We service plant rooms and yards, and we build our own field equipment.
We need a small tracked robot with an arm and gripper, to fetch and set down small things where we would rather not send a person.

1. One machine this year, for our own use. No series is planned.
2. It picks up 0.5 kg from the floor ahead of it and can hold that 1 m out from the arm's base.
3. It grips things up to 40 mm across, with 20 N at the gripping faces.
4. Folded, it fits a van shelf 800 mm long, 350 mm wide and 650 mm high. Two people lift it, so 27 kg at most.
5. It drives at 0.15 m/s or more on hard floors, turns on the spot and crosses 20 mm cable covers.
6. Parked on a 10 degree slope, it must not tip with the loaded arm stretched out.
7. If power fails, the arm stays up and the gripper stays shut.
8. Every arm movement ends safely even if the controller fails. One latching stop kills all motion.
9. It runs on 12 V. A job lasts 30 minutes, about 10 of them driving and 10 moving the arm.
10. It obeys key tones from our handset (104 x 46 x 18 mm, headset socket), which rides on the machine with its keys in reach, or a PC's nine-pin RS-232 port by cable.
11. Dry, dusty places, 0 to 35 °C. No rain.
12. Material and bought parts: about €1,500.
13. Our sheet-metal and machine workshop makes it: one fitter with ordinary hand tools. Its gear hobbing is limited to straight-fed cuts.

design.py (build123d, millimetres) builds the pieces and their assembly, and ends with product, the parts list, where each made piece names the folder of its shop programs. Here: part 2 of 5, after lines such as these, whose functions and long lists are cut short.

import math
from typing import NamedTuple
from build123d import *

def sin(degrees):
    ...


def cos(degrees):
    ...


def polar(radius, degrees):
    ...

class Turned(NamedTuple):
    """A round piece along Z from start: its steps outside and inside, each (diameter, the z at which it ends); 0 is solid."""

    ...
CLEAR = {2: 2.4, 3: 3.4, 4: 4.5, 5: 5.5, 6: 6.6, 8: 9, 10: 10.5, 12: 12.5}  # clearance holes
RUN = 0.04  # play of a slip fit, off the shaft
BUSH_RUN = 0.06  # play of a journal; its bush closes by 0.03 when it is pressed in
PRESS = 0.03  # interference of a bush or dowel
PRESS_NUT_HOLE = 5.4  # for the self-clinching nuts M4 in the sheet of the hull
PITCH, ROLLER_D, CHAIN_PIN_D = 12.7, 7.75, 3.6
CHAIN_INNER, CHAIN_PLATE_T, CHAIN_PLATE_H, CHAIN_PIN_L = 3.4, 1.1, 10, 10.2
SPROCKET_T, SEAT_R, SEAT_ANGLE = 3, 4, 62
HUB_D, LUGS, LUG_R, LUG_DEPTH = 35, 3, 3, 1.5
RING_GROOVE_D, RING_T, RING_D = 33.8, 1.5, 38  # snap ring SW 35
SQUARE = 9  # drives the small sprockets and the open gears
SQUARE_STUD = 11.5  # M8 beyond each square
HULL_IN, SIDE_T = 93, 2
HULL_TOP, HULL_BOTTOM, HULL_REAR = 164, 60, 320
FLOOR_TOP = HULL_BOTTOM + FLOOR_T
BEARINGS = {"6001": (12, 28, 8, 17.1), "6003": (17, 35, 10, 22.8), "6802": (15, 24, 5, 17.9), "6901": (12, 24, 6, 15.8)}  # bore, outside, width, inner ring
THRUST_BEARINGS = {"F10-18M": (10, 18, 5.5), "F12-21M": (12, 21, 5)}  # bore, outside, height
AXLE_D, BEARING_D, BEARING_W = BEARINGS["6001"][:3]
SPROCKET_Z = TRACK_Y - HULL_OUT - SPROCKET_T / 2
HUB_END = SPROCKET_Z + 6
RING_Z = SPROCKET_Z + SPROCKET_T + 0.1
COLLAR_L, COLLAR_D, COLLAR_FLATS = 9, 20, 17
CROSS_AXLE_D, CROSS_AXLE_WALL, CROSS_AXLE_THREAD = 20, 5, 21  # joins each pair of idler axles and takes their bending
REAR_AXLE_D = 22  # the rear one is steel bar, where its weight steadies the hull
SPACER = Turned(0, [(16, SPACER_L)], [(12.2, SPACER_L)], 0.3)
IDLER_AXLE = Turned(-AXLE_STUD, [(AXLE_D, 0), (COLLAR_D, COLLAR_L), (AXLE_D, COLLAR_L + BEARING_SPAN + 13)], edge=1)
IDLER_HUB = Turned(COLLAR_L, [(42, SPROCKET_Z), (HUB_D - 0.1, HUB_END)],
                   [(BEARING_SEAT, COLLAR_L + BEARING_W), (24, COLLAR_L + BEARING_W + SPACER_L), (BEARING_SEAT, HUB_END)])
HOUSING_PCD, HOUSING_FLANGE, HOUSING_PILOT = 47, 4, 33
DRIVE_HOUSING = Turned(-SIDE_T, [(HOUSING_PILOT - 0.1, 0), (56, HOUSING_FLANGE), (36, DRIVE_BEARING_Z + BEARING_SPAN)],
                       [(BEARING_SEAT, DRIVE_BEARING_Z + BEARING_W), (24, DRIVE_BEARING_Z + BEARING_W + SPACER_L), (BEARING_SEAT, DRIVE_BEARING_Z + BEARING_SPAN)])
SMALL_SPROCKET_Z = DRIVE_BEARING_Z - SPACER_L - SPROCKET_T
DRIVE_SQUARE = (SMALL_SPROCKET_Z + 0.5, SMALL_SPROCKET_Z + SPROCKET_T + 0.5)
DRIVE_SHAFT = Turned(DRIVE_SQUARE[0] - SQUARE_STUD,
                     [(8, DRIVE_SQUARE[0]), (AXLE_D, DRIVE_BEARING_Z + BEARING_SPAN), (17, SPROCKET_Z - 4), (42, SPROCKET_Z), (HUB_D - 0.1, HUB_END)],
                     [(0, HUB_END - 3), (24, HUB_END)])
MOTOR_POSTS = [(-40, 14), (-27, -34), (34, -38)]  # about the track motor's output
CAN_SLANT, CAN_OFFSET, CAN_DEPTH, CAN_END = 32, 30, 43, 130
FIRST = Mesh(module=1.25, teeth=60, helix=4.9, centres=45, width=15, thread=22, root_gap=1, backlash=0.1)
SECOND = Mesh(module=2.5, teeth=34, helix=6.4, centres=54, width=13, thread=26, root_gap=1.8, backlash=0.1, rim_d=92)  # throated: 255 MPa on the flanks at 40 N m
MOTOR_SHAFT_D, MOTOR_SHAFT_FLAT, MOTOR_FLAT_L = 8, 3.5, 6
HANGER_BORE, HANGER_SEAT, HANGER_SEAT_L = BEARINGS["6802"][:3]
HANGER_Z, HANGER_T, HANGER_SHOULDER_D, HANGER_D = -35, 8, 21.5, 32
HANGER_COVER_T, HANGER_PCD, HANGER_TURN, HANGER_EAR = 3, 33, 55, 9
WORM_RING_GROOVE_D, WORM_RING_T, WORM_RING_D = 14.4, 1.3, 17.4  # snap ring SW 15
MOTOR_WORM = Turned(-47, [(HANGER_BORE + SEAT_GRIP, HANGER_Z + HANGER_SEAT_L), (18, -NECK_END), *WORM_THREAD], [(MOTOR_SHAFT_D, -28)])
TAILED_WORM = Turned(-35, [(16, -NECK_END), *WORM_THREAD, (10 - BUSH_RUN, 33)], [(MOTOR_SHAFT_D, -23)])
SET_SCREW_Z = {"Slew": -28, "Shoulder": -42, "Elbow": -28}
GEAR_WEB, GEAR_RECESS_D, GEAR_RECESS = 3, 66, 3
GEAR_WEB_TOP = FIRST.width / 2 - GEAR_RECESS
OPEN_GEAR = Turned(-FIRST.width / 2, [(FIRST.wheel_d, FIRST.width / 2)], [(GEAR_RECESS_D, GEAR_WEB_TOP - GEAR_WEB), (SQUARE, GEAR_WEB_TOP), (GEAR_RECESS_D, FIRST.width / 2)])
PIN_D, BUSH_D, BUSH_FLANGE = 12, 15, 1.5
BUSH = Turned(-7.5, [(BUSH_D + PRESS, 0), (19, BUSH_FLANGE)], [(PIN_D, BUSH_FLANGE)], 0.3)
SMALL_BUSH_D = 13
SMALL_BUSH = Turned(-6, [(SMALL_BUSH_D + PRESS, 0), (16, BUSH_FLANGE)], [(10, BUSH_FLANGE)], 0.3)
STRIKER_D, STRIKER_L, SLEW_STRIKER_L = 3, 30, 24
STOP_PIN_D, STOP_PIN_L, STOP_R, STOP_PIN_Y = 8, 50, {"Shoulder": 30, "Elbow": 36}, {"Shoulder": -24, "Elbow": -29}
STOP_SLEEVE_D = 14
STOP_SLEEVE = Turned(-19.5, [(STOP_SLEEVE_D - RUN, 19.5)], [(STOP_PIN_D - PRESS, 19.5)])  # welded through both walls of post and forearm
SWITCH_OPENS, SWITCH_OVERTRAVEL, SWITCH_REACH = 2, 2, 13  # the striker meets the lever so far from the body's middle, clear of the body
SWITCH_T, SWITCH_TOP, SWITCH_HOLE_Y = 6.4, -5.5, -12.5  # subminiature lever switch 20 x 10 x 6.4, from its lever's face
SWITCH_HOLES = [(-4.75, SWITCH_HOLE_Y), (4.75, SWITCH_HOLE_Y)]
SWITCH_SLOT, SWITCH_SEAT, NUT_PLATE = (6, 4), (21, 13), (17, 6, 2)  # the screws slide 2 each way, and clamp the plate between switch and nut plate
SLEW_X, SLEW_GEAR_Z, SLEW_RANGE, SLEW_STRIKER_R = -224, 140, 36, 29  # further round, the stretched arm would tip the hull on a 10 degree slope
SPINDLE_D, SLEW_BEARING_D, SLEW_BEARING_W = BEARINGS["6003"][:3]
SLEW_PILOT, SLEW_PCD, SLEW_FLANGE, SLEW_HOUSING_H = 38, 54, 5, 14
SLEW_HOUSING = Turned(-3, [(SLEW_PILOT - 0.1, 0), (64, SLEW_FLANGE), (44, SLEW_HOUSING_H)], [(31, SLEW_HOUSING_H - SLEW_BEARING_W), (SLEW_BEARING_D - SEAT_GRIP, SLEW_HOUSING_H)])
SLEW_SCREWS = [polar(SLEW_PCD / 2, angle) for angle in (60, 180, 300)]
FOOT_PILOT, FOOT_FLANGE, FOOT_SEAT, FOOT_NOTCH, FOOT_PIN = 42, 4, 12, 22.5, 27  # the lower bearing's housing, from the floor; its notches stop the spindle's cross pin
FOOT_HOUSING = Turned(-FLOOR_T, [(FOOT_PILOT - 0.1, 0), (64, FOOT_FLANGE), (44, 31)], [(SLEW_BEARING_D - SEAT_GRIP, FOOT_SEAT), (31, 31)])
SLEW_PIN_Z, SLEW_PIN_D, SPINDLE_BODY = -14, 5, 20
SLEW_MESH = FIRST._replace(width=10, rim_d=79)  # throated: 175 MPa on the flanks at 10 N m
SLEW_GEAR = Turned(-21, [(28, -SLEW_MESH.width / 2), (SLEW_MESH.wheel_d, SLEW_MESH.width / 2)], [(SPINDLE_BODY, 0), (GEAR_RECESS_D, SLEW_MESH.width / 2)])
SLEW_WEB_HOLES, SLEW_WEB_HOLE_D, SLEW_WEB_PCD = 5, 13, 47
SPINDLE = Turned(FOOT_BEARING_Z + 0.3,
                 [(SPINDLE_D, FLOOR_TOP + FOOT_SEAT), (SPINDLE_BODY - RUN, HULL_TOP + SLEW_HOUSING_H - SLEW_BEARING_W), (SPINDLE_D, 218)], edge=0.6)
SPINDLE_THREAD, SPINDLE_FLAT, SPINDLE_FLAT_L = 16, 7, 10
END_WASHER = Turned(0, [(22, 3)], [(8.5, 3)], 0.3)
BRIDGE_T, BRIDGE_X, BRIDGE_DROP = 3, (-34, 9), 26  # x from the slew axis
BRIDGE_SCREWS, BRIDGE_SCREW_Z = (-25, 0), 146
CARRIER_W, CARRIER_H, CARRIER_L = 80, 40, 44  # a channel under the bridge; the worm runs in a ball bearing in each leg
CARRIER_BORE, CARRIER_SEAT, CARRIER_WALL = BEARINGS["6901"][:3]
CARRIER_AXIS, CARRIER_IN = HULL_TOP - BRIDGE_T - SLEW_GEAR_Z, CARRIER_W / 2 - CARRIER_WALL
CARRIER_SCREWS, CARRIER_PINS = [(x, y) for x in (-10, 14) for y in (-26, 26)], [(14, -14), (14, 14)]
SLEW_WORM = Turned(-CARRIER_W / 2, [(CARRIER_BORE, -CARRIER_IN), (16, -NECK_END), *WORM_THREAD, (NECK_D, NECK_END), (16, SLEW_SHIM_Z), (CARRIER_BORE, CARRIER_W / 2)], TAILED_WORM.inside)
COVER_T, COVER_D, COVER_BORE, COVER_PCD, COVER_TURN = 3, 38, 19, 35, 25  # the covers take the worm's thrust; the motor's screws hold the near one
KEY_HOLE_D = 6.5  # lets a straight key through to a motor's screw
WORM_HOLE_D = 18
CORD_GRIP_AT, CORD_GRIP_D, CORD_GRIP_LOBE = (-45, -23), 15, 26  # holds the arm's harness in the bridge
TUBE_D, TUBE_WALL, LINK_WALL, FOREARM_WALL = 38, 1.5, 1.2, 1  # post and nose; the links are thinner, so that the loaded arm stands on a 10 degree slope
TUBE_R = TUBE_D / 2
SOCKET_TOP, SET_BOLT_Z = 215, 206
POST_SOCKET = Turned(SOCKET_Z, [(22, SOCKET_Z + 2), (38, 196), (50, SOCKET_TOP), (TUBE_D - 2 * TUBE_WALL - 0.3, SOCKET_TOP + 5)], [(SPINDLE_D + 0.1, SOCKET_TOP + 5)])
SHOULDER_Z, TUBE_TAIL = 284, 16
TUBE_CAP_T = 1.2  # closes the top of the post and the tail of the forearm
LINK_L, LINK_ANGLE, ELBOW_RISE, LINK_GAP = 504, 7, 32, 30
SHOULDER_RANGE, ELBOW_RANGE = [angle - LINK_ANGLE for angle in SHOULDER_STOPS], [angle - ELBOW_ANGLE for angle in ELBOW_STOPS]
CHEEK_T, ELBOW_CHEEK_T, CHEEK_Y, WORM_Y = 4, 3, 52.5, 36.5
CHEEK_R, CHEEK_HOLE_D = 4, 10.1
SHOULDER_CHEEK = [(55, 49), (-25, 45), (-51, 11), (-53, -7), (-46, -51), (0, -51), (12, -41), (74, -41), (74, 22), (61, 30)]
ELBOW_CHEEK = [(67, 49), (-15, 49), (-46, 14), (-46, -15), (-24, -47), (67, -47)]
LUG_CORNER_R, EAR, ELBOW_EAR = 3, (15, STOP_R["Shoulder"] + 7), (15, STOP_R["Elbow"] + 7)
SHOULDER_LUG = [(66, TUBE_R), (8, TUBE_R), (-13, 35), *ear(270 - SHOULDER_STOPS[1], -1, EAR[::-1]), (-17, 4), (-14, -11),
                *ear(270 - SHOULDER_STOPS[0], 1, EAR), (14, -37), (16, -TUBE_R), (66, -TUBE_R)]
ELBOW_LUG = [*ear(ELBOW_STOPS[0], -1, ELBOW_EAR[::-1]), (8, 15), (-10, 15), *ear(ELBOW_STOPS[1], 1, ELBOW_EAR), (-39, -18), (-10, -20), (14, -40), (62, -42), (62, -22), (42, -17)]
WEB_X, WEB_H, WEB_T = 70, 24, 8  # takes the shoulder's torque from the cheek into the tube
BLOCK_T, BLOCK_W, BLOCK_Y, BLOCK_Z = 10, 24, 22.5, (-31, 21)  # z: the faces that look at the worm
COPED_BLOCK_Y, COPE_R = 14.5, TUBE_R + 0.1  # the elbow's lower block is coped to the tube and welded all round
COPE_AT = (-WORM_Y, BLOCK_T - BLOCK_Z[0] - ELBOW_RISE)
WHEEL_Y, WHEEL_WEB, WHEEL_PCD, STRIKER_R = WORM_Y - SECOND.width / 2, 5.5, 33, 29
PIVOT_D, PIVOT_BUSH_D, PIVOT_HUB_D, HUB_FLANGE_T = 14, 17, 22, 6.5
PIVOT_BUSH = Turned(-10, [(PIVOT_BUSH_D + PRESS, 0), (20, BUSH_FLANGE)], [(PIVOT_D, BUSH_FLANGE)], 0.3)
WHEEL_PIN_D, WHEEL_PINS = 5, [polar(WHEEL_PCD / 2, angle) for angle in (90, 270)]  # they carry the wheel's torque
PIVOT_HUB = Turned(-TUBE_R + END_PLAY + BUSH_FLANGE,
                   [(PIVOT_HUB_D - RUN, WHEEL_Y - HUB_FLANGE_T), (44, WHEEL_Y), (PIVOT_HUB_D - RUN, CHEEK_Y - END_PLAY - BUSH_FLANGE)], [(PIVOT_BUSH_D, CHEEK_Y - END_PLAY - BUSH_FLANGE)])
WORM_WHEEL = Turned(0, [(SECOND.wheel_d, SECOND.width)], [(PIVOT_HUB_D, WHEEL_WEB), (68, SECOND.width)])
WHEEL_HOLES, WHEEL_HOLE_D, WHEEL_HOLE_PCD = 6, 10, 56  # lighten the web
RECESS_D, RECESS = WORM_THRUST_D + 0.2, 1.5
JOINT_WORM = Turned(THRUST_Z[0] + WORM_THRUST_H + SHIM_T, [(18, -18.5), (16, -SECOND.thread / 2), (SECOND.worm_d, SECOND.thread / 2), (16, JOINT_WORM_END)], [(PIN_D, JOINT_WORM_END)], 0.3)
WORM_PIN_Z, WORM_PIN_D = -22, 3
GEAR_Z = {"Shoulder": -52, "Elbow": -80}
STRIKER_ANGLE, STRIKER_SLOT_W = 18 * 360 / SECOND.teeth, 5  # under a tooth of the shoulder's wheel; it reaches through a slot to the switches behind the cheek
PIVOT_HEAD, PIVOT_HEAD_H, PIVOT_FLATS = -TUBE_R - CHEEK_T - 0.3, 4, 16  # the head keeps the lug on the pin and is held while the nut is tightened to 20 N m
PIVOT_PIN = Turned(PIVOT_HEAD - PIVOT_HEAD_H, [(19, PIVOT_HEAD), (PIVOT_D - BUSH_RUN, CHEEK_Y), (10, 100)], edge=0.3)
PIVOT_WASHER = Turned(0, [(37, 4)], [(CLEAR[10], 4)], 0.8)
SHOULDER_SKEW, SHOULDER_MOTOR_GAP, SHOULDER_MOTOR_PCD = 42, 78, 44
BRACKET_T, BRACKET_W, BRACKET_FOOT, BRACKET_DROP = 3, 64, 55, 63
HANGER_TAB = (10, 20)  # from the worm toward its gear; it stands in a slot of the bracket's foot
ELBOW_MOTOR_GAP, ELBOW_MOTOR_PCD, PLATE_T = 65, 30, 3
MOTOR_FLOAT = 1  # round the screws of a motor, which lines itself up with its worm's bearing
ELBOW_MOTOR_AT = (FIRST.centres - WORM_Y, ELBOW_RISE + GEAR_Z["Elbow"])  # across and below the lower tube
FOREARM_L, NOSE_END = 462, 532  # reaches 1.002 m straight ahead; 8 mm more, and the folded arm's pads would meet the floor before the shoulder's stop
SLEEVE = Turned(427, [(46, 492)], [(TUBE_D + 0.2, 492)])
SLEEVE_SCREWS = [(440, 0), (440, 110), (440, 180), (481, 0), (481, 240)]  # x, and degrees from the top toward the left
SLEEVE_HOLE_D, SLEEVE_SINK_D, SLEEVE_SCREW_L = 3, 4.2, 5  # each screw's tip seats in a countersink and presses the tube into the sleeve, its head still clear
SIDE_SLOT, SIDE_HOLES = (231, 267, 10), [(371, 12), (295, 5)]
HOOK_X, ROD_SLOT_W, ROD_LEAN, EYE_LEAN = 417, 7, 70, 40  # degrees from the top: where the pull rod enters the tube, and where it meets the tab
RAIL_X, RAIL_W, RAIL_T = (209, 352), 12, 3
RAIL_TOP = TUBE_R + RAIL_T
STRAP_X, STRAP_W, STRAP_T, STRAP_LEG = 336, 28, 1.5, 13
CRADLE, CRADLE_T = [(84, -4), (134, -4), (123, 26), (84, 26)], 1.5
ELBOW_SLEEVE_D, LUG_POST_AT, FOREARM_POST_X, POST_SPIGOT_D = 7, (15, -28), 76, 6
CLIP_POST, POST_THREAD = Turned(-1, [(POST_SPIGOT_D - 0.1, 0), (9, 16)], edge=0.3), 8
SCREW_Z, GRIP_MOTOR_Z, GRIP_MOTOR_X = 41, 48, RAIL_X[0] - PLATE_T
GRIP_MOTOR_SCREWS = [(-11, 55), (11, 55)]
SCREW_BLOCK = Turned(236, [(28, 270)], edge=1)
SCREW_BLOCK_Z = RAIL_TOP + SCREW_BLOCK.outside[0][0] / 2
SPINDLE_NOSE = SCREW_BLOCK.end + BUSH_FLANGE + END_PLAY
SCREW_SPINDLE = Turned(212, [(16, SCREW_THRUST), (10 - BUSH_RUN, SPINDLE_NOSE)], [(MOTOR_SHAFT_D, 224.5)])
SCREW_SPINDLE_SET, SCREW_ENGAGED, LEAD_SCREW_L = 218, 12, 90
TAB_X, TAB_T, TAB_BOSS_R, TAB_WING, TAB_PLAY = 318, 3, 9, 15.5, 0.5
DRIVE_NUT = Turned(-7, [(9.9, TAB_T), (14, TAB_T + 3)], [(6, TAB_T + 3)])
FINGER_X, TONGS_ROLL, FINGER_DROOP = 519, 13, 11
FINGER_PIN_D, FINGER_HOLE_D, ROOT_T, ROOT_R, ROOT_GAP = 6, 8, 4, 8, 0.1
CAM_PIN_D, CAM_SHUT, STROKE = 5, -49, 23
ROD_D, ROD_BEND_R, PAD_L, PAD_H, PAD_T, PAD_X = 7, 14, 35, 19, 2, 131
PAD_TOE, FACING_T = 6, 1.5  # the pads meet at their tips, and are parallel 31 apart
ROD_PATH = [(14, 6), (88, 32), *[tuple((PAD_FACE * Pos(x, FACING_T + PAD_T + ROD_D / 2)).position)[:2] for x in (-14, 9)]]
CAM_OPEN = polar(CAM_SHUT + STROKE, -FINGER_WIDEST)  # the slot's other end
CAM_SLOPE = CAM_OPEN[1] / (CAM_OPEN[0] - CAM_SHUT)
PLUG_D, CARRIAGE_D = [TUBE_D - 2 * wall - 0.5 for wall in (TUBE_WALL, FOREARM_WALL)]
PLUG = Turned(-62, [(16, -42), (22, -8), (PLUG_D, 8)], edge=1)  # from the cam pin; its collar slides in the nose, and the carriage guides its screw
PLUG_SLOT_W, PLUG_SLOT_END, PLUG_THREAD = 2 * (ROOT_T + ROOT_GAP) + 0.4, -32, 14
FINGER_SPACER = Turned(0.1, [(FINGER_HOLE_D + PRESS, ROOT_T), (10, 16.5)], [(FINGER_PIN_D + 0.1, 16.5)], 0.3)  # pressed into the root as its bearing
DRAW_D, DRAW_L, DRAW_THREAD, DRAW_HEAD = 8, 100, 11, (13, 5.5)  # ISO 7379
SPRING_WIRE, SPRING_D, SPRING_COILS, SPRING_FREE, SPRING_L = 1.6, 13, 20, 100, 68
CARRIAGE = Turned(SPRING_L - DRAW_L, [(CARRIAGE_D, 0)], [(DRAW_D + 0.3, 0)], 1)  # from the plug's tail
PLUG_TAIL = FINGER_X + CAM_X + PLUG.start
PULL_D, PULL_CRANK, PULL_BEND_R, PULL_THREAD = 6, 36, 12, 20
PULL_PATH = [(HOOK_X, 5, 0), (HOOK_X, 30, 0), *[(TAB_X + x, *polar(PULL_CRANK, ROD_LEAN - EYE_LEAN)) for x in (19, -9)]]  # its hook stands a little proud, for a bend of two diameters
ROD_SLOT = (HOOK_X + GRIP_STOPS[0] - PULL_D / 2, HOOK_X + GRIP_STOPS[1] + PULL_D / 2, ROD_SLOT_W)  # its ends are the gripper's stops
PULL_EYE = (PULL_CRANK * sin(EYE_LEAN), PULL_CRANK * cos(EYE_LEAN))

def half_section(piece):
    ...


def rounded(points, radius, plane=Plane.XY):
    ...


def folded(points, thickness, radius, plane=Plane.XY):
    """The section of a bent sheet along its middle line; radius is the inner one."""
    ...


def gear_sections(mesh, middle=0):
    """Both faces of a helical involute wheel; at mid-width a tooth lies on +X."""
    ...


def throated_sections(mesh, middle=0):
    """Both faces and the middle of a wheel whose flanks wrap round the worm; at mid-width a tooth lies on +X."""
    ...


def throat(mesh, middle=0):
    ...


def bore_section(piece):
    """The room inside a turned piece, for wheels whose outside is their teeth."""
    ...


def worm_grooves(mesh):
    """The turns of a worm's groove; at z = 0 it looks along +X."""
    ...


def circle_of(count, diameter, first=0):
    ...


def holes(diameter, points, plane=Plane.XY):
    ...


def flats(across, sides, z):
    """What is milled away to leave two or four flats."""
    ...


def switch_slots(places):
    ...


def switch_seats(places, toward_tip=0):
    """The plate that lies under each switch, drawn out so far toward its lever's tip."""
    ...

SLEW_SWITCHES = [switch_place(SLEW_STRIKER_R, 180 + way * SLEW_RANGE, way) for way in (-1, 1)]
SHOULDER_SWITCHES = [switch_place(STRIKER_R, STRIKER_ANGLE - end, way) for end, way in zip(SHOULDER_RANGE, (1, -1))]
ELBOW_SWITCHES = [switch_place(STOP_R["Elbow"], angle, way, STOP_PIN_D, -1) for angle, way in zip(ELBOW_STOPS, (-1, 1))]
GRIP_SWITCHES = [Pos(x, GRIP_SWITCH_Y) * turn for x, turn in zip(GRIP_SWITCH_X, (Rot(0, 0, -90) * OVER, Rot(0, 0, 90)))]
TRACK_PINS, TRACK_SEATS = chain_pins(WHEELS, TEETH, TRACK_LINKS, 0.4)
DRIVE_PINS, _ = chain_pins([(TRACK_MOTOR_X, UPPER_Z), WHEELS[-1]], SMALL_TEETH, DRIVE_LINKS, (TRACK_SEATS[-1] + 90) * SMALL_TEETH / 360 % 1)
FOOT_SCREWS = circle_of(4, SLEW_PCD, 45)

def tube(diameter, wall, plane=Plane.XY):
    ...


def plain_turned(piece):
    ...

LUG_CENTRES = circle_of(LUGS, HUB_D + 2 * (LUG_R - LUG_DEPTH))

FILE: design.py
def ring_groove():
    return tube(HUB_D + 1, (HUB_D + 1 - RING_GROOVE_D) / 2, Plane.XY.offset(RING_Z))


def make_idler_hub():
    with BuildPart() as hub:
        revolve(half_section(IDLER_HUB), Axis.Z)
        extrude(ring_groove(), amount=RING_T, mode=Mode.SUBTRACT)
        extrude(holes(2 * LUG_R, LUG_CENTRES, Plane.XY.offset(SPROCKET_Z)), amount=HUB_END - SPROCKET_Z, mode=Mode.SUBTRACT)
    return hub.part


def make_idler_axle():
    with BuildPart() as axle:
        revolve(half_section(IDLER_AXLE), Axis.Z)
        extrude(flats(COLLAR_FLATS, 2, 0), amount=COLLAR_L, mode=Mode.SUBTRACT)
    return axle.part


def cross_axle(section):
    with BuildPart() as axle:
        extrude(section, amount=HULL_IN, both=True)
        for end in (Plane.XY, -Plane.XY):
            with Locations(end.offset(HULL_IN)):
                CounterSinkHole(AXLE_D / 2, AXLE_D / 2 + 0.5, CROSS_AXLE_THREAD, 90)
                Hole(10.2 / 2, CROSS_AXLE_THREAD + 4)  # tap drill
    return axle.part


def make_cross_axle():
    return cross_axle(tube(CROSS_AXLE_D, CROSS_AXLE_WALL))


def make_rear_axle():
    return cross_axle(holes(REAR_AXLE_D, [(0, 0)]))


def make_bearing_spacer():
    return plain_turned(SPACER)


def make_drive_shaft():
    with BuildPart() as shaft:
        revolve(half_section(DRIVE_SHAFT), Axis.Z)
        extrude(ring_groove(), amount=RING_T, mode=Mode.SUBTRACT)
        extrude(holes(2 * LUG_R, LUG_CENTRES, Plane.XY.offset(SPROCKET_Z)), amount=HUB_END - SPROCKET_Z, mode=Mode.SUBTRACT)
        extrude(flats(SQUARE, 4, DRIVE_SQUARE[0]), amount=DRIVE_SQUARE[1] - DRIVE_SQUARE[0], mode=Mode.SUBTRACT)
    return shaft.part


def make_drive_housing():
    with BuildPart() as housing:
        revolve(half_section(DRIVE_HOUSING), Axis.Z)
        with PolarLocations(HOUSING_PCD / 2, 3):
            Hole(CLEAR[4] / 2)
    return housing.part


# ---------------------------------------------------------------- slewing unit

BRIDGE_HALF = HULL_IN - 0.1
BRIDGE_PLAN = [(BRIDGE_X[1], -50), (20, -36), (FIRST.centres + CARRIER_L / 2, -33), (FIRST.centres + CARRIER_L / 2, 33), (20, 36), (BRIDGE_X[1], 50)]
BRIDGE_LINE = [(way * (BRIDGE_HALF - BRIDGE_T / 2), z) for way, z in ((-1, -BRIDGE_DROP), (-1, -BRIDGE_T / 2), (1, -BRIDGE_T / 2), (1, -BRIDGE_DROP))]
SLEW_MOTOR_HOLES, COVER_SCREWS = circle_of(2, COVER_PCD, COVER_TURN), circle_of(2, COVER_PCD, -COVER_TURN)


def cord_grip_lobe():
    with BuildSketch() as lobe:
        with Locations((CORD_GRIP_AT[0] + CORD_GRIP_LOBE / 4, CORD_GRIP_AT[1])):
            SlotCenterToCenter(CORD_GRIP_LOBE / 2, CORD_GRIP_LOBE)
    return lobe.sketch


def make_bridge():
    with BuildPart() as bridge:
        extrude(folded(BRIDGE_LINE, BRIDGE_T, BRIDGE_T, Plane.YZ.offset(BRIDGE_X[0])), amount=BRIDGE_X[1] - BRIDGE_X[0], dir=(1, 0, 0))
        with BuildSketch():
            Polygon(*BRIDGE_PLAN, align=None)
        extrude(amount=BRIDGE_T, dir=(0, 0, -1))
        extrude(cord_grip_lobe(), amount=BRIDGE_T, dir=(0, 0, -1))
        extrude(switch_seats(SLEW_SWITCHES), amount=BRIDGE_T, dir=(0, 0, -1))
        Hole(SLEW_PILOT / 2)
        with Locations(CORD_GRIP_AT):
            Hole(CORD_GRIP_D / 2)
        with Locations(*SLEW_SCREWS):
            Hole(PRESS_NUT_HOLE / 2)
        extrude(switch_slots(SLEW_SWITCHES), amount=BRIDGE_T, dir=(0, 0, -1), mode=Mode.SUBTRACT)
        with Locations((FIRST.centres, 0)):
            with Locations(*CARRIER_SCREWS):
                Hole(CLEAR[4] / 2)
            with Locations(*CARRIER_PINS):
                Hole(SLEW_PIN_D / 2)
        for way in (-1, 1):
            extrude(holes(PRESS_NUT_HOLE, [(x, BRIDGE_SCREW_Z - HULL_TOP) for x in BRIDGE_SCREWS], Plane.XZ.offset(way * BRIDGE_HALF)), amount=BRIDGE_T, both=True, mode=Mode.SUBTRACT)
    return bridge.part


def make_nut_plate():
    with BuildPart() as plate:
        with BuildSketch():
            with Locations((0, SWITCH_HOLE_Y)):
                RectangleRounded(*NUT_PLATE[:2], 1)
        extrude(amount=NUT_PLATE[2])
        with Locations(*SWITCH_HOLES):
            Hole(2 / 2)
    return plate.part


def make_slew_housing():
    with BuildPart() as housing:
        revolve(half_section(SLEW_HOUSING), Axis.Z)
        with Locations(*SLEW_SCREWS):
            Hole(CLEAR[4] / 2)
    return housing.part


def make_foot_housing():
    with BuildPart() as housing:
        revolve(half_section(FOOT_HOUSING), Axis.Z)
        with BuildSketch(Plane.XY.offset(FOOT_NOTCH)):
            for way in (-1, 1):
                Rectangle(STOP_PIN_D, 60, rotation=way * SLEW_RANGE)
                Polygon((0, 0), polar(way * 30, 90 - SLEW_RANGE), polar(way * 30, 90 + SLEW_RANGE), align=None)
        extrude(amount=FOOT_HOUSING.end, mode=Mode.SUBTRACT)
        with Locations(*FOOT_SCREWS):
            Hole(CLEAR[4] / 2)
    return housing.part


def make_worm_carrier():
    """Its back at z = 0; the motor stands on the leg at +Y."""
    legs = Plane.XZ.shift_origin((0, 0, CARRIER_AXIS))
    with BuildPart() as carrier:
        with BuildSketch(Plane.YZ):
            Rectangle(CARRIER_W, CARRIER_H, align=(Align.CENTER, Align.MIN))
            with Locations((0, CARRIER_WALL)):
                Rectangle(2 * CARRIER_IN, CARRIER_H, align=(Align.CENTER, Align.MIN), mode=Mode.SUBTRACT)
        extrude(amount=CARRIER_L / 2, both=True)
        extrude(holes(CARRIER_SEAT, [(0, 0)], legs), amount=CARRIER_W, both=True, mode=Mode.SUBTRACT)
        for diameter, points, way in ((CLEAR[4], SLEW_MOTOR_HOLES, -1), (KEY_HOLE_D, SLEW_MOTOR_HOLES, 1), (4, COVER_SCREWS, 1)):
            extrude(holes(diameter, points, legs), amount=way * CARRIER_W, mode=Mode.SUBTRACT)
        for diameter, points in ((4, CARRIER_SCREWS), (SLEW_PIN_D, CARRIER_PINS)):
            extrude(holes(diameter, points), amount=CARRIER_WALL, mode=Mode.SUBTRACT)
    return carrier.part


def make_bearing_cover():
    with BuildPart() as cover:
        with BuildSketch():
            Circle(COVER_D / 2)
            SlotCenterToCenter(COVER_PCD, 11)
        extrude(amount=COVER_T)
        Hole(COVER_BORE / 2)
        with PolarLocations(COVER_PCD / 2, 2):
            Hole(CLEAR[4] / 2)
    return cover.part


def make_spindle():
    with BuildPart() as spindle:
        revolve(half_section(SPINDLE._replace(inside=[(8, SPINDLE.start + SPINDLE_THREAD)])), Axis.Z)
        with Locations((-SPINDLE_FLAT - 5, 0, SET_BOLT_Z)):
            Box(10, 20, SPINDLE_FLAT_L, mode=Mode.SUBTRACT)
        extrude(holes(SLEW_PIN_D, [(0, SLEW_GEAR_Z + SLEW_PIN_Z)], Plane.YZ), amount=SPINDLE_D, both=True, mode=Mode.SUBTRACT)
        extrude(holes(STOP_PIN_D - PRESS, [(0, FLOOR_TOP + FOOT_PIN)], Plane.XZ), amount=SPINDLE_D, both=True, mode=Mode.SUBTRACT)
    return spindle.part


def make_end_washer():
    return plain_turned(END_WASHER)


def make_slew_gear():
    with BuildPart() as gear:
        loft(throated_sections(SLEW_MESH))
        revolve(throat(SLEW_MESH), Axis.Z, mode=Mode.SUBTRACT)
        revolve(half_section(Turned(SLEW_GEAR.start, [(SLEW_GEAR.outside[0][0], -1)])), Axis.Z)
        revolve(bore_section(SLEW_GEAR), Axis.Z, mode=Mode.SUBTRACT)
        extrude(holes(SLEW_PIN_D, [(0, SLEW_PIN_Z)], Plane.YZ), amount=20, both=True, mode=Mode.SUBTRACT)
        with PolarLocations(SLEW_WEB_PCD / 2, SLEW_WEB_HOLES):
            Hole(SLEW_WEB_HOLE_D / 2)
        with Locations((-SLEW_STRIKER_R, 0)):
            Hole((STRIKER_D - PRESS) / 2)
    return gear.part


def make_post_socket():
    with BuildPart() as socket:
        revolve(half_section(POST_SOCKET), Axis.Z)
        extrude(holes(8, [(0, SET_BOLT_Z)], Plane.YZ), amount=-30, mode=Mode.SUBTRACT)
    return socket.part


def make_post_tube():
    with BuildPart() as post:
        extrude(tube(TUBE_D, TUBE_WALL, Plane.XY.offset(SOCKET_TOP)), amount=SHOULDER_Z + TUBE_TAIL - SOCKET_TOP)
        extrude(holes(PIVOT_HUB_D, [(0, SHOULDER_Z)], Plane.XZ), amount=TUBE_D, both=True, mode=Mode.SUBTRACT)
        extrude(holes(STOP_SLEEVE_D, [(0, SHOULDER_Z - STOP_R["Shoulder"])], Plane.XZ), amount=TUBE_D, both=True, mode=Mode.SUBTRACT)
    return post.part


def make_stop_sleeve():
    return plain_turned(STOP_SLEEVE)


def make_tube_cap():
    with BuildPart() as cap:
        Cylinder(TUBE_R - TUBE_WALL / 2, TUBE_CAP_T, align=(Align.CENTER, Align.CENTER, Align.MIN))
    return cap.part


# ---------------------------------------------------------------- gearing of shoulder and elbow


def motor_worm(piece, joint):
    with BuildPart() as worm:
        revolve(half_section(piece), Axis.Z)
        for groove in worm_grooves(FIRST):
            add(groove, mode=Mode.SUBTRACT)
        extrude(holes(4, [(0, SET_SCREW_Z[joint])], Plane.YZ), amount=-10, mode=Mode.SUBTRACT)
    return worm.part


def make_motor_worm():
    with BuildPart() as worm:
        add(motor_worm(MOTOR_WORM, "Shoulder"))
        extrude(tube(WORM_RING_D, (WORM_RING_D - WORM_RING_GROOVE_D) / 2, Plane.XY.offset(HANGER_Z)), amount=-WORM_RING_T, mode=Mode.SUBTRACT)
    return worm.part


def make_tailed_worm():
    return motor_worm(TAILED_WORM, "Elbow")


def make_slew_worm():
    return motor_worm(SLEW_WORM, "Slew")

def make_joint_worm():
    collar = JOINT_WORM._replace(outside=JOINT_WORM.outside[:1], inside=[(PIN_D, JOINT_WORM.outside[0][1])])  # the thread runs out before it
    with BuildPart() as worm:
        revolve(half_section(JOINT_WORM), Axis.Z)
        for groove in worm_grooves(SECOND):
            add(groove, mode=Mode.SUBTRACT)
        revolve(half_section(collar), Axis.Z)
        extrude(holes(WORM_PIN_D, [(0, WORM_PIN_Z)], Plane.YZ), amount=10, both=True, mode=Mode.SUBTRACT)
    return worm.part


def make_open_gear():
    with BuildPart() as gear:
        loft(gear_sections(FIRST), ruled=True)
        revolve(bore_section(OPEN_GEAR), Axis.Z, mode=Mode.SUBTRACT)
        Box(SQUARE + RUN, SQUARE + RUN, FIRST.width, mode=Mode.SUBTRACT)
    return gear.part


def make_worm_wheel():
    with BuildPart() as wheel:
        loft(throated_sections(SECOND, SECOND.width / 2))
        revolve(throat(SECOND, SECOND.width / 2), Axis.Z, mode=Mode.SUBTRACT)
        revolve(bore_section(WORM_WHEEL), Axis.Z, mode=Mode.SUBTRACT)
        with PolarLocations(WHEEL_PCD / 2, 4, 45):
            Hole(CLEAR[5] / 2)
        with Locations(*WHEEL_PINS):
            Hole(WHEEL_PIN_D / 2)
        with PolarLocations(WHEEL_HOLE_PCD / 2, WHEEL_HOLES, 180 / WHEEL_HOLES):
            Hole(WHEEL_HOLE_D / 2)
        with Locations((STRIKER_R, 0)):
            Hole((STRIKER_D - PRESS) / 2)
    return wheel.part


def shaft_square(joint):
    """From where to where the open gear's square lies on a worm shaft."""
    top = GEAR_Z[joint] + GEAR_WEB_TOP
    return top - GEAR_WEB + 0.5, top


def worm_shaft_steps(joint):
    low = shaft_square(joint)[0]
    return Turned(low - SQUARE_STUD, [(8, low), (PIN_D - BUSH_RUN, BLOCK_Z[1] + BLOCK_T + 2)], edge=0.6)


def worm_shaft(joint):
    low, top = shaft_square(joint)
    with BuildPart() as shaft:
        revolve(half_section(worm_shaft_steps(joint)), Axis.Z)
        extrude(flats(SQUARE, 4, low), amount=top - low, mode=Mode.SUBTRACT)
        extrude(holes(WORM_PIN_D, [(0, WORM_PIN_Z)], Plane.YZ), amount=PIN_D, both=True, mode=Mode.SUBTRACT)
    return shaft.part


def make_shoulder_shaft():
    return worm_shaft("Shoulder")


def make_elbow_shaft():
    return worm_shaft("Elbow")


def make_pivot_hub():
    with BuildPart() as hub:
        revolve(half_section(PIVOT_HUB), Axis.Z)
        with PolarLocations(WHEEL_PCD / 2, 4, 45):
            Hole(5 / 2)
        with Locations(*WHEEL_PINS):
            Hole(WHEEL_PIN_D / 2)
    return hub.part


def make_pivot_pin():
    with BuildPart() as pin:
        revolve(half_section(PIVOT_PIN), Axis.Z)
        extrude(flats(PIVOT_FLATS, 2, PIVOT_PIN.start), amount=PIVOT_HEAD_H, mode=Mode.SUBTRACT)
    return pin.part


def make_pivot_bush():
    return plain_turned(PIVOT_BUSH)


def make_pivot_washer():
    return plain_turned(PIVOT_WASHER)


def make_bush():
    return plain_turned(BUSH)


def make_small_bush():
    return plain_turned(SMALL_BUSH)


# ---------------------------------------------------------------- lower link


def make_lower_tube():
    with BuildPart() as link:
        extrude(tube(TUBE_D, LINK_WALL, Plane.YZ.offset(LINK_GAP)), amount=LINK_L - 2 * LINK_GAP)
    return link.part


def pivot_plate(outline, radius, bore, switches=(), thickness=CHEEK_T):
    with BuildPart() as plate:
        extrude(rounded(outline, radius), amount=thickness, dir=(0, 0, 1))
        Hole(bore / 2)
        if switches:
            extrude(switch_slots(switches), amount=thickness, dir=(0, 0, 1), mode=Mode.SUBTRACT)
    return plate.part


def make_shoulder_cheek():
    low, high = SHOULDER_RANGE
    with BuildPart() as cheek:
        add(pivot_plate(SHOULDER_CHEEK, CHEEK_R, CHEEK_HOLE_D, SHOULDER_SWITCHES))
        with BuildSketch():
            with BuildLine():
                way = CenterArc((0, 0), STRIKER_R, STRIKER_ANGLE - high, high - low)
            SlotArc(way, STRIKER_SLOT_W)
        extrude(amount=CHEEK_T, dir=(0, 0, 1), mode=Mode.SUBTRACT)
    return cheek.part


def make_elbow_cheek():
    return pivot_plate(ELBOW_CHEEK, CHEEK_R, CHEEK_HOLE_D, thickness=ELBOW_CHEEK_T)


def make_shoulder_lug():
    return pivot_plate(SHOULDER_LUG, LUG_CORNER_R, PIVOT_D)


def make_elbow_lug():
    with BuildPart() as lug:
        add(pivot_plate(ELBOW_LUG, LUG_CORNER_R, PIVOT_D, ELBOW_SWITCHES))
        with Locations(LUG_POST_AT):
            Hole(POST_SPIGOT_D / 2)
    return lug.part


def make_clip_post():
    with BuildPart() as post:
        revolve(half_section(CLIP_POST), Axis.Z)
        with Locations((0, 0, CLIP_POST.end)):
            Hole(4 / 2, POST_THREAD)
    return post.part


def make_shoulder_web():
    with BuildPart() as web:
        with BuildSketch():
            Circle(WEB_H)
            Rectangle(CHEEK_Y, 2 * WEB_H, align=(Align.MIN, Align.CENTER))
            Circle(TUBE_R + 0.2, mode=Mode.SUBTRACT)
        extrude(amount=WEB_T)
    return web.part


def worm_block(inner_y):
    with BuildPart() as block:
        with BuildSketch():
            with Locations((0, (inner_y + CHEEK_Y) / 2 - WORM_Y)):
                RectangleRounded(BLOCK_W, CHEEK_Y - inner_y, 2)
        extrude(amount=BLOCK_T)
        with Locations((0, 0, BLOCK_T)):
            CounterBoreHole(BUSH_D / 2, RECESS_D / 2, RECESS)
    return block.part


def make_worm_block():
    return worm_block(BLOCK_Y)


def make_elbow_block():
    with BuildPart() as block:
        add(worm_block(COPED_BLOCK_Y))
        with Locations((0, *COPE_AT)):
            Cylinder(COPE_R, BLOCK_W, rotation=(0, 90, 0), mode=Mode.SUBTRACT)
    return block.part


# The shoulder motor's bracket: origin on the motor's face, X across it, Y along its shaft, Z up
BRACKET_TOP = -TUBE_R - GEAR_Z["Shoulder"]
BRACKET_CUT = [(BRACKET_W / 2, 12), (BRACKET_W / 2, BRACKET_FOOT), (-10, BRACKET_FOOT)]  # the corner that comes off the foot
BRACKET_LINE = [(BRACKET_T / 2, BRACKET_TOP - BRACKET_DROP), (BRACKET_T / 2, BRACKET_TOP - BRACKET_T / 2), (BRACKET_FOOT, BRACKET_TOP - BRACKET_T / 2)]
BRACKET_TAPER = [[(way * x, z) for x, z in ((BRACKET_W / 2, 16), (9, BRACKET_TOP - BRACKET_DROP), (BRACKET_W / 2, BRACKET_TOP - BRACKET_DROP))[::way]] for way in (-1, 1)]
SHOULDER_MOTOR_HOLES, ELBOW_MOTOR_HOLES = circle_of(2, SHOULDER_MOTOR_PCD, 90), circle_of(2, ELBOW_MOTOR_PCD, 90)  # over and under the open gear


def bracket_foot_cuts():
    with BuildSketch() as cuts:
        Polygon(*BRACKET_CUT, align=None)
        with Locations((-sum(HANGER_TAB) / 2, SHOULDER_MOTOR_GAP + HANGER_Z + HANGER_T / 2)):
            Rectangle(HANGER_TAB[1] - HANGER_TAB[0] + 0.2, HANGER_T + 0.2)
    return cuts.sketch


def make_motor_bracket():
    with BuildPart() as bracket:
        extrude(folded(BRACKET_LINE, BRACKET_T, BRACKET_T, Plane.YZ), amount=BRACKET_W / 2, both=True)
        extrude(bracket_foot_cuts(), amount=BRACKET_TOP, dir=(0, 0, 1), mode=Mode.SUBTRACT)
        with BuildSketch(Plane.XZ):
            Circle(HANGER_SEAT / 2 + MOTOR_FLOAT)
            add(holes(5 + MOTOR_FLOAT, SHOULDER_MOTOR_HOLES))
            for corner in BRACKET_TAPER:
                Polygon(*corner, align=None)
        extrude(amount=BRACKET_T, dir=(0, 1, 0), mode=Mode.SUBTRACT)
    return bracket.part


HANGER_SCREWS = circle_of(2, HANGER_PCD, HANGER_TURN)


def hanger_boss():
    with BuildSketch() as boss:
        Circle(HANGER_D / 2)
        SlotCenterToCenter(HANGER_PCD, HANGER_EAR, rotation=HANGER_TURN)
    return boss.sketch


def make_worm_hanger():
    """X toward the open gear, the motor's side at z = 0. Its seat is bored after welding, from the bushes of that gear's shaft."""
    top = BRACKET_TOP - BRACKET_T
    with BuildPart() as hanger:
        with BuildSketch():
            add(hanger_boss())
            Polygon((5, 5), (12, 5), (HANGER_TAB[1] + 3, 18), (HANGER_TAB[1] + 3, top), (5, top), align=None)
            with Locations((sum(HANGER_TAB) / 2, top)):
                Rectangle(HANGER_TAB[1] - HANGER_TAB[0], 2 * BRACKET_T - 1)
        extrude(amount=HANGER_T)
        Hole(HANGER_SHOULDER_D / 2)
        extrude(holes(HANGER_SEAT, [(0, 0)]), amount=HANGER_SEAT_L, mode=Mode.SUBTRACT)
        with Locations(*HANGER_SCREWS):
            Hole(CLEAR[3] / 2)
    return hanger.part


def make_hanger_cover():
    with BuildPart() as cover:
        extrude(hanger_boss(), amount=HANGER_COVER_T)
        Hole(HANGER_SHOULDER_D / 2)
        with Locations(*HANGER_SCREWS):
            Hole(3 / 2)
    return cover.part


def make_elbow_motor_plate():
    y, z = ELBOW_MOTOR_AT
    with BuildPart() as plate:
        with BuildSketch():
            add(rounded([(-16, -4), (y - 16, z - 4), (y - 6, z - 21), (y + 6, z - 21), (y + 16, z - 4), (16, -4)], 3))
            Circle(TUBE_R + 0.1, mode=Mode.SUBTRACT)
            with Locations(ELBOW_MOTOR_AT):
                Circle(WORM_HOLE_D / 2, mode=Mode.SUBTRACT)
                with Locations(*ELBOW_MOTOR_HOLES):
                    Circle((3 + MOTOR_FLOAT) / 2, mode=Mode.SUBTRACT)
        extrude(amount=PLATE_T)
    return plate.part


def make_hanger():
    y, z = ELBOW_MOTOR_AT
    with BuildPart() as hanger:
        with BuildSketch():
            Circle(TUBE_R - 0.5)
            with Locations((y, (z - 8) / 2)):
                SlotCenterToCenter(-z - 8, 20, rotation=90)
            add(holes(SMALL_BUSH_D, [ELBOW_MOTOR_AT]), mode=Mode.SUBTRACT)
            add(holes(KEY_HOLE_D, [(y, z + ELBOW_MOTOR_PCD / 2)]), mode=Mode.SUBTRACT)
        extrude(amount=CHEEK_T)
    return hanger.part


# ---------------------------------------------------------------- forearm and tongs


def radial(x, angle):
    """A plane on the forearm's axis at x that looks outward, angle degrees from the top toward the left."""
    return Plane((x, 0, 0), x_dir=(1, 0, 0), z_dir=(0, sin(angle), cos(angle)))


def make_forearm_tube():
    with BuildPart() as arm:
        extrude(tube(TUBE_D, FOREARM_WALL, Plane.YZ.offset(-TUBE_TAIL)), amount=TUBE_TAIL + FOREARM_L)
        extrude(holes(PIVOT_HUB_D, [(0, 0)], Plane.XZ), amount=TUBE_D, both=True, mode=Mode.SUBTRACT)
        extrude(holes(STOP_SLEEVE_D, [(STOP_R["Elbow"], 0)], Plane.XZ), amount=TUBE_D, both=True, mode=Mode.SUBTRACT)
        extrude(holes(POST_SPIGOT_D, [(0, 0)], radial(FOREARM_POST_X, -90)), amount=TUBE_D, mode=Mode.SUBTRACT)
        for (start, end, width), angle in ((SIDE_SLOT, 90), (ROD_SLOT, ROD_LEAN)):
            with BuildSketch(radial((start + end) / 2, angle)):
                SlotOverall(end - start, width)
            extrude(amount=TUBE_D, mode=Mode.SUBTRACT)
        for x, diameter in SIDE_HOLES:
            extrude(holes(diameter, [(0, 0)], radial(x, 90)), amount=TUBE_D, mode=Mode.SUBTRACT)
        with Locations(*[radial(x, angle).offset(TUBE_R) for x, angle in SLEEVE_SCREWS if x < FOREARM_L]):
            CounterSinkHole(SLEEVE_HOLE_D / 2, SLEEVE_SINK_D / 2, 2 * TUBE_WALL, 90)
    return arm.part


def make_nose():
    with BuildPart() as nose:
        extrude(tube(TUBE_D, TUBE_WALL, Plane.YZ.offset(FOREARM_L)), amount=NOSE_END - FOREARM_L)
        with Locations(*[radial(FINGER_X, angle - TONGS_ROLL).offset(TUBE_R) for angle in (0, 180)]):
            CounterSinkHole((FINGER_PIN_D - PRESS) / 2, FINGER_PIN_D / 2 + 0.4, 2 * TUBE_WALL, 90)
        with Locations(*[radial(x, angle).offset(TUBE_R) for x, angle in SLEEVE_SCREWS if x > FOREARM_L]):
            CounterSinkHole(SLEEVE_HOLE_D / 2, SLEEVE_SINK_D / 2, 2 * TUBE_WALL, 90)
    return nose.part


def make_sleeve():
    with BuildPart() as sleeve:
        revolve(half_section(SLEEVE), Axis.Z)
        for z, angle in SLEEVE_SCREWS:
            extrude(holes(4, [(0, 0)], Plane((0, 0, z), z_dir=(sin(angle), cos(angle), 0))), amount=TUBE_D, mode=Mode.SUBTRACT)
    return sleeve.part


def make_rail():
    with BuildPart() as rail:
        with BuildSketch():
            with Locations((sum(RAIL_X) / 2, 0)):
                Rectangle(RAIL_X[1] - RAIL_X[0], RAIL_W)
            add(switch_seats(GRIP_SWITCHES, SWITCH_REACH))
            add(switch_slots(GRIP_SWITCHES), mode=Mode.SUBTRACT)
        extrude(amount=RAIL_T)
    return rail.part


def make_strap():
    with BuildPart() as strap:
        with BuildSketch(Plane.YZ.offset(STRAP_X)):
            with BuildLine():
                for radius in (TUBE_R, TUBE_R + STRAP_T):
                    ThreePointArc((-radius, 0), (0, -radius), (radius, 0))
                for way in (-1, 1):
                    Polyline((way * TUBE_R, 0), (way * TUBE_R, STRAP_LEG), (way * (TUBE_R + STRAP_T), STRAP_LEG), (way * (TUBE_R + STRAP_T), 0))
            make_face()
        extrude(amount=STRAP_W, dir=(1, 0, 0))
    return strap.part


def make_cradle():
    with BuildPart() as cradle:
        extrude(rounded(CRADLE, 2), amount=CRADLE_T, dir=(0, 0, 1))
    return cradle.part


def make_gripper_motor_plate():
    with BuildPart() as plate:
        with BuildSketch():
            add(rounded([(-15, 4), (15, 4), (20, 44), (20, 61), (-20, 61), (-20, 44)], 4))
            Circle(TUBE_R + 0.1, mode=Mode.SUBTRACT)
            add(holes(WORM_HOLE_D, [(0, SCREW_Z)]), mode=Mode.SUBTRACT)
            add(holes(4 + MOTOR_FLOAT, GRIP_MOTOR_SCREWS), mode=Mode.SUBTRACT)
        extrude(amount=PLATE_T)
    return plate.part


def make_screw_block():
    with BuildPart() as block:
        revolve(half_section(SCREW_BLOCK), Axis.Z)
        extrude(holes(SMALL_BUSH_D, [(0, SCREW_Z - SCREW_BLOCK_Z)]), amount=SCREW_BLOCK.end, mode=Mode.SUBTRACT)
    return block.part


def make_screw_spindle():
    with BuildPart() as spindle:
        revolve(half_section(SCREW_SPINDLE), Axis.Z)
        with Locations((0, 0, SPINDLE_NOSE)):
            Hole(6 / 2, SCREW_ENGAGED + 2)
        extrude(holes(4, [(0, SCREW_SPINDLE_SET)], Plane.YZ), amount=-10, mode=Mode.SUBTRACT)
    return spindle.part


def make_tab():
    fork, (eye_y, eye_z) = RAIL_W / 2 + TAB_PLAY, PULL_EYE
    with BuildPart() as tab:
        with BuildSketch():
            add(rounded([(-TAB_WING, RAIL_TOP + 1), (-fork - 3.5, RAIL_TOP + 1), (-fork - 3.5, TUBE_R), (eye_y, TUBE_R + 2), (eye_y + 2, eye_z + 6),
                         (4, SCREW_Z + 7), (-TAB_BOSS_R + 1, SCREW_Z), (-TAB_BOSS_R - 2, 30), (-TAB_WING, 30)], 1))
            add(holes(2 * TAB_BOSS_R, [(0, SCREW_Z)]))
            add(holes(15, [PULL_EYE]))
            Rectangle(2 * fork, 2 * (RAIL_TOP + TAB_PLAY), mode=Mode.SUBTRACT)
            add(holes(10, [(0, SCREW_Z)]), mode=Mode.SUBTRACT)
            add(holes(CLEAR[6], [PULL_EYE]), mode=Mode.SUBTRACT)
        extrude(amount=TAB_T)
    return tab.part


def make_drive_nut():
    return plain_turned(DRIVE_NUT)


def bent_rod(path, diameter, radius):
    with BuildPart() as rod:
        with BuildLine() as line:
            end = path[0]
            for before, corner, after in zip(*[map(Vector, path[k:]) for k in range(3)]):
                coming, going = (corner - before).normalized(), (after - corner).normalized()
                back = radius * math.tan(math.radians(coming.get_angle(going) / 2))
                Line(end, corner - coming * back)
                end = TangentArc(corner - coming * back, corner + going * back, tangent=coming) @ 1
            Line(end, path[-1])
        with BuildSketch(Plane(Vector(path[0]), z_dir=Vector(path[1]) - Vector(path[0]))):
            Circle(diameter / 2)
        sweep(path=line.wire())
    return rod.part


def make_pull_rod():
    return bent_rod(PULL_PATH, PULL_D, PULL_BEND_R)


def make_plug():
    with BuildPart() as plug:
        revolve(half_section(PLUG._replace(inside=[(6, PLUG.start + PLUG_THREAD)])), Axis.Z)
        with Locations((0, 0, PLUG_SLOT_END)):
            Box(TUBE_D, PLUG_SLOT_W, TUBE_D * 2, align=(Align.CENTER, Align.CENTER, Align.MIN), mode=Mode.SUBTRACT)
        extrude(holes(CAM_PIN_D - PRESS, [(0, 0)], Plane.XZ), amount=TUBE_D, both=True, mode=Mode.SUBTRACT)
    return plug.part


def make_carriage():
    with BuildPart() as carriage:
        revolve(half_section(CARRIAGE), Axis.Z)
        extrude(holes(PULL_D + 0.2, [(0, HOOK_X - PLUG_TAIL)], Plane.YZ), amount=PLUG_D, mode=Mode.SUBTRACT)
    return carriage.part


def make_grip_spring():
    with BuildPart() as spring:
        extrude(tube(SPRING_D, SPRING_WIRE), amount=SPRING_L)
    return spring.part


ROD_HEADING = math.degrees(math.atan2(ROD_PATH[1][1] - ROD_PATH[0][1], ROD_PATH[1][0] - ROD_PATH[0][0]))
CAM_SLOT = Pos((CAM_SHUT + CAM_OPEN[0]) / 2, CAM_OPEN[1] / 2) * Rot(0, 0, math.degrees(math.atan(CAM_SLOPE)))
CAM_SLOT_L, CAM_SLOT_W = math.hypot(CAM_OPEN[0] - CAM_SHUT, CAM_OPEN[1]) + 3, CAM_PIN_D + 0.2


def make_finger_root():
    seat = Pos(*ROD_PATH[0]) * Rot(0, 0, ROD_HEADING)
    on_seat = lambda x, y: tuple((seat * Pos(x, y)).position)[:2]
    side = ROD_D / 2 + 0.03
    with BuildPart() as root:
        with BuildSketch():
            Circle(ROOT_R)
            with Locations(CAM_SLOT):
                SlotCenterToCenter(CAM_SLOT_L, 11.5)
            Polygon((CAM_OPEN[0], 0), (0, -5), on_seat(-0.8, -side), on_seat(-0.8, side), on_seat(12, side), on_seat(12, side + 3), on_seat(-6, side + 3),
                    (0, 6), (CAM_OPEN[0], 10), align=None)
            with Locations(CAM_SLOT):
                SlotCenterToCenter(CAM_SLOT_L, CAM_SLOT_W, mode=Mode.SUBTRACT)
            Circle(FINGER_HOLE_D / 2, mode=Mode.SUBTRACT)
        extrude(amount=ROOT_T)
    return root.part


def make_finger_rod():
    return bent_rod(ROD_PATH, ROD_D, ROD_BEND_R)


def pad_plate(thickness):
    with BuildPart() as pad:
        with BuildSketch():
            RectangleRounded(PAD_L, PAD_H, 1)
        extrude(amount=thickness)
    return pad.part


def make_pad():
    return pad_plate(PAD_T)


def make_pad_facing():
    return pad_plate(FACING_T)


def make_finger_spacer():
    return plain_turned(FINGER_SPACER)


# ---------------------------------------------------------------- bought parts

UP, DOWN = (Align.CENTER, Align.CENTER, Align.MIN), (Align.CENTER, Align.CENTER, Align.MAX)
HEXAGONS = {4: 7, 6: 10, 8: 13, 10: 16, 12: 18, 22: 27, 15: 19}
HEADS = {"ISO4762": {3: (5.5, 3, 2.5), 4: (7, 4, 3), 5: (8.5, 5, 4)}, "ISO7380": {4: (7.6, 2.2, 2.5), 5: (9.5, 2.75, 3), 6: (10.5, 3.3, 4), 8: (14, 4.4, 5)},
         "ISO7045": {2: (4, 1.6, 1), 3: (5.6, 2.4, 1.5)}}  # diameter, height, key


def hexagon(d, height):
    """A nut's or bolt head's blank, its corners chamfered."""
    flat = HEXAGONS[d] / 2
    with BuildPart() as blank:
        with BuildSketch():
            RegularPolygon(flat, 6, major_radius=False)
        extrude(amount=height)
        with BuildSketch(Plane.XZ):
            Polygon((0, 0), (flat, 0), (1.2 * flat, 0.14 * flat), (1.2 * flat, height - 0.14 * flat), (flat, height), (0, height), align=None)
        revolve(axis=Axis.Z, mode=Mode.INTERSECT)
    return blank.part


def make_screw(standard, d, length):
    with BuildPart() as screw:
        Cylinder(d / 2, length, align=DOWN)
        chamfer(screw.edges().sort_by(Axis.Z)[0], min(0.12 * d, 0.6))
        if standard == "ISO4017":
            add(hexagon(d, {6: 4, 8: 5.3}[d]))
        elif standard in HEADS:
            head, height, key = HEADS[standard][d]
            with BuildSketch(Plane.XZ):
                rim, crown = (0.9, 0.45) if standard == "ISO4762" else (0.15, 0.2) if standard == "ISO7380" else (0.45, 0.3)
                Polygon((0, 0), (head / 2, 0), (head / 2, rim * height), ((0.32 + crown / 3) * head, (0.52 + rim / 2) * height), (crown * head, height), (0, height), align=None)
            revolve(axis=Axis.Z)
            with BuildSketch(Plane.XY.offset(height)):
                RegularPolygon(key / 2, 6, major_radius=False)
            extrude(amount=-0.55 * height, mode=Mode.SUBTRACT)
        elif standard == "ISO4026":
            with BuildSketch():
                RegularPolygon(d / 4, 6, major_radius=False)
            extrude(amount=-0.39 * d, mode=Mode.SUBTRACT)
    return screw.part


def make_nut(d, height):
    with BuildPart() as nut:
        add(hexagon(d, height))
        Hole(d / 2)
    return nut.part


def make_lock_nut():
    """M8 with a nylon insert (ISO 7040)."""
    with BuildPart() as nut:
        add(hexagon(8, 6.8))
        with Locations((0, 0, 6.8)):
            Cone(6.1, 5.2, 2.4, align=UP)
        Hole(8 / 2)
    return nut.part


def make_press_nut():
    return plain_turned(Turned(-0.9, [(PRESS_NUT_HOLE, 0), (7.9, 2)], [(4, 2)], 0))


def make_ring(outside, bore, height):
    with BuildPart() as ring:
        extrude(tube(outside, (outside - bore) / 2), amount=height)
    return ring.part


def make_dowel(d, length):
    return plain_turned(Turned(0, [(d, length)], edge=d / 10))


def make_bearing_inner(size):
    bore, _, width, ring = BEARINGS[size]
    return make_ring(ring, bore, width)


def make_bearing_outer(size):
    _, outside, width, ring = BEARINGS[size]
    return plain_turned(Turned(0, [(outside, width)], [(outside - 5, 0.3), (ring + 0.1, width - 0.3), (outside - 5, width)], 0))


def make_thrust_seat(size):
    """The still washer of a ball thrust bearing, with the cage of balls on it."""
    bore, outside, height = THRUST_BEARINGS[size]
    return plain_turned(Turned(0, [(outside, 1.5), (outside - 2, height - 1.5)], [(bore + 0.2, 1.5), (bore + 2, height - 1.5)], 0))


def make_thrust_runner(size):
    bore, outside, height = THRUST_BEARINGS[size]
    return plain_turned(Turned(height - 1.5, [(outside - 0.2, height)], [(bore, height)], 0))


def make_shoulder_screw():
    """Its shoulder at z = 0."""
    with BuildPart() as screw:
        revolve(half_section(Turned(-DRAW_THREAD, [(6, 0), (DRAW_D - 0.02, DRAW_L), (DRAW_HEAD[0], DRAW_L + DRAW_HEAD[1])], edge=0.2)), Axis.Z)
        with BuildSketch(Plane.XY.offset(DRAW_L + DRAW_HEAD[1])):
            RegularPolygon(2, 6, major_radius=False)
        extrude(amount=-3.3, mode=Mode.SUBTRACT)
    return screw.part


def make_snap_ring(outside, groove_d, groove_w):
    with BuildPart() as ring:
        extrude(tube(outside, (outside - groove_d) / 2), amount=groove_w - 0.1)
        with Locations((-outside / 2, 0)):
            Box(8, 4, 4, mode=Mode.SUBTRACT)
    return ring.part


def chain_plate(radius):
    neck = polar(radius, 60)
    with BuildSketch() as plate:
        with BuildLine():
            for way in (-1, 1):
                x = way * (PITCH / 2 - neck[0])
                ThreePointArc((x, neck[1]), (way * (PITCH / 2 + radius), 0), (x, -neck[1]))
                ThreePointArc((-x, way * neck[1]), (0, way * (neck[1] - 0.9)), (x, way * neck[1]))
        make_face()
    return plate.sketch


def chain(pins):
    links = [Pos((a + b) / 2) * Rot(0, 0, math.degrees(math.atan2((b - a).Y, (b - a).X))) for a, b in zip(pins, pins[1:] + pins[:1])]
    parts = []
    for layer, radius in enumerate((CHAIN_PLATE_H / 2, CHAIN_PLATE_H / 2 - 0.4)):
        with BuildPart() as pair:
            for z in (CHAIN_INNER / 2 + layer * CHAIN_PLATE_T, -CHAIN_INNER / 2 - (layer + 1) * CHAIN_PLATE_T):
                extrude(Pos(0, 0, z) * chain_plate(radius), amount=CHAIN_PLATE_T, dir=(0, 0, 1))
        parts += [at * plate for at in links[layer::2] for plate in pair.solids()]
    with BuildPart() as roller:
        Cylinder(ROLLER_D / 2, CHAIN_INNER)
        Cylinder(CHAIN_PIN_D / 2, CHAIN_PIN_L)
    with BuildPart() as loop:
        add(parts + [Pos(pin) * roller.solid() for pin in pins], clean=False)
    return loop.part


def make_track_chain():
    return chain(TRACK_PINS)


def make_drive_chain():
    return chain(DRIVE_PINS)

def make_left_track_motor():
    """Worm gearmotor: origin on its output's axis, level with the ends of its three posts."""
    can = Plane((*polar(CAN_OFFSET, CAN_SLANT - 90), -CAN_DEPTH), z_dir=(*polar(1, CAN_SLANT), 0))
    with BuildPart() as motor:
        extrude(holes(70, [(0, 0)], Plane.XY.offset(-26)), amount=-30)
        extrude(holes(24, [(0, 0)], Plane.XY.offset(-26)), amount=9)
        for x, z in MOTOR_POSTS:
            with BuildSketch(Plane.XY.offset(-27)):
                with Locations((x / 2, z / 2)):
                    SlotCenterToCenter(math.hypot(x, z), 14, rotation=math.degrees(math.atan2(z, x)))
            extrude(amount=-6)
        extrude(holes(12, MOTOR_POSTS), amount=-27)
        with Locations(can):
            add(plain_turned(Turned(-24, [(22, 42), (56, 48), (53, CAN_END - 7), (60, CAN_END), (20, CAN_END + 7)], edge=1.5)))
        with Locations((0, 16, -56)):
            Box(20, 12, 10, align=DOWN)  # socket for both leads
        extrude(holes(6, MOTOR_POSTS), amount=-14, mode=Mode.SUBTRACT)
        extrude(holes(AXLE_D + 0.1, [(0, 0)]), amount=-40, mode=Mode.SUBTRACT)
    return motor.part


def make_right_track_motor():
    with BuildPart() as motor:
        add(mirror(make_left_track_motor(), Plane.XY, mode=Mode.PRIVATE))
    return motor.part


MOTOR_SPROCKET_Z = SMALL_SPROCKET_Z + SIDE_T  # on the track motor's output


def make_track_motor_output():
    with BuildPart() as shaft:
        revolve(half_section(Turned(-40, [(AXLE_D, MOTOR_SPROCKET_Z + SPROCKET_T - 0.3), (8, -1.5)], edge=0.3)), Axis.Z)
        extrude(flats(SQUARE, 4, MOTOR_SPROCKET_Z), amount=SPROCKET_T, mode=Mode.SUBTRACT)
    return shaft.part


def lead_socket():
    """A keyed socket of two poles, the floor of its mouth at z = 0."""
    with BuildPart() as socket:
        Box(11, 7, 10)
        Box(9, 5, 5, align=UP, mode=Mode.SUBTRACT)
        with Locations((0, 2.5, 0)):
            Box(1.5, 2, 5, align=UP)
    return socket.part


def motor_case(steps, rounding, screws, thread, fittings, shaft=(0, 0)):
    """A motor that stands behind its face at z = 0, with its tapped holes, what stands on its case, and the way in for its shaft."""
    with BuildPart() as case:
        revolve(half_section(steps), Axis.Z)
        if rounding:
            with BuildSketch(Plane.XZ):
                with Locations((max(d for d, _ in steps.outside[:3]) / 2, rounding[0])):
                    Rectangle(2 * rounding[1], 2 * rounding[1])
                    with Locations((-rounding[1], rounding[1])):
                        Circle(rounding[1], mode=Mode.SUBTRACT)
            revolve(axis=Axis.Z, mode=Mode.SUBTRACT)
        add(fittings)
        extrude(holes(thread, screws), amount=-MOTOR_THREAD_L, mode=Mode.SUBTRACT)
        extrude(holes(MOTOR_SHAFT_D + 0.1, [shaft]), amount=-MOTOR_SHAFT_IN, mode=Mode.SUBTRACT)
    return case.part


MOTOR_THREAD_L, MOTOR_SHAFT_IN = 8, 15
GRIP_MOTOR_HOLES = [(y, z - GRIP_MOTOR_Z) for y, z in GRIP_MOTOR_SCREWS]


def on_case(radius, angle, z):
    return Plane((*polar(radius, angle), z), x_dir=(0, 0, 1), z_dir=(*polar(1, angle), 0)).location


# Where each motor's leads go in
LEADS = {"Slew": on_case(36, 180, -20), "Shoulder": Pos(25, 21, -103) * Rot(180, 0, 0), "Elbow": Pos(16, 0, -107) * Rot(180, 0, 90), "Gripper": on_case(29, -50, -128)}
CASE_RIVET, CASE_SCREW = on_case(27, -38, -86), on_case(25, 39, -53)


def make_slew_motor():
    return motor_case(Turned(-48, [(22, -45), (66, -40), (68, 0)], edge=1.5), None, SLEW_MOTOR_HOLES, 4, LEADS["Slew"] * lead_socket())


def make_shoulder_motor():
    grommet = LEADS["Shoulder"] * plain_turned(Turned(-2, [(12, 3)], [(6.5, 3)], 1))
    return motor_case(Turned(-120, [(20, -115), (46, -103), (88, -46), (90, -41), (88, -6), (90, 0)], edge=1.5), (-103, 9), SHOULDER_MOTOR_HOLES, 5, grommet)
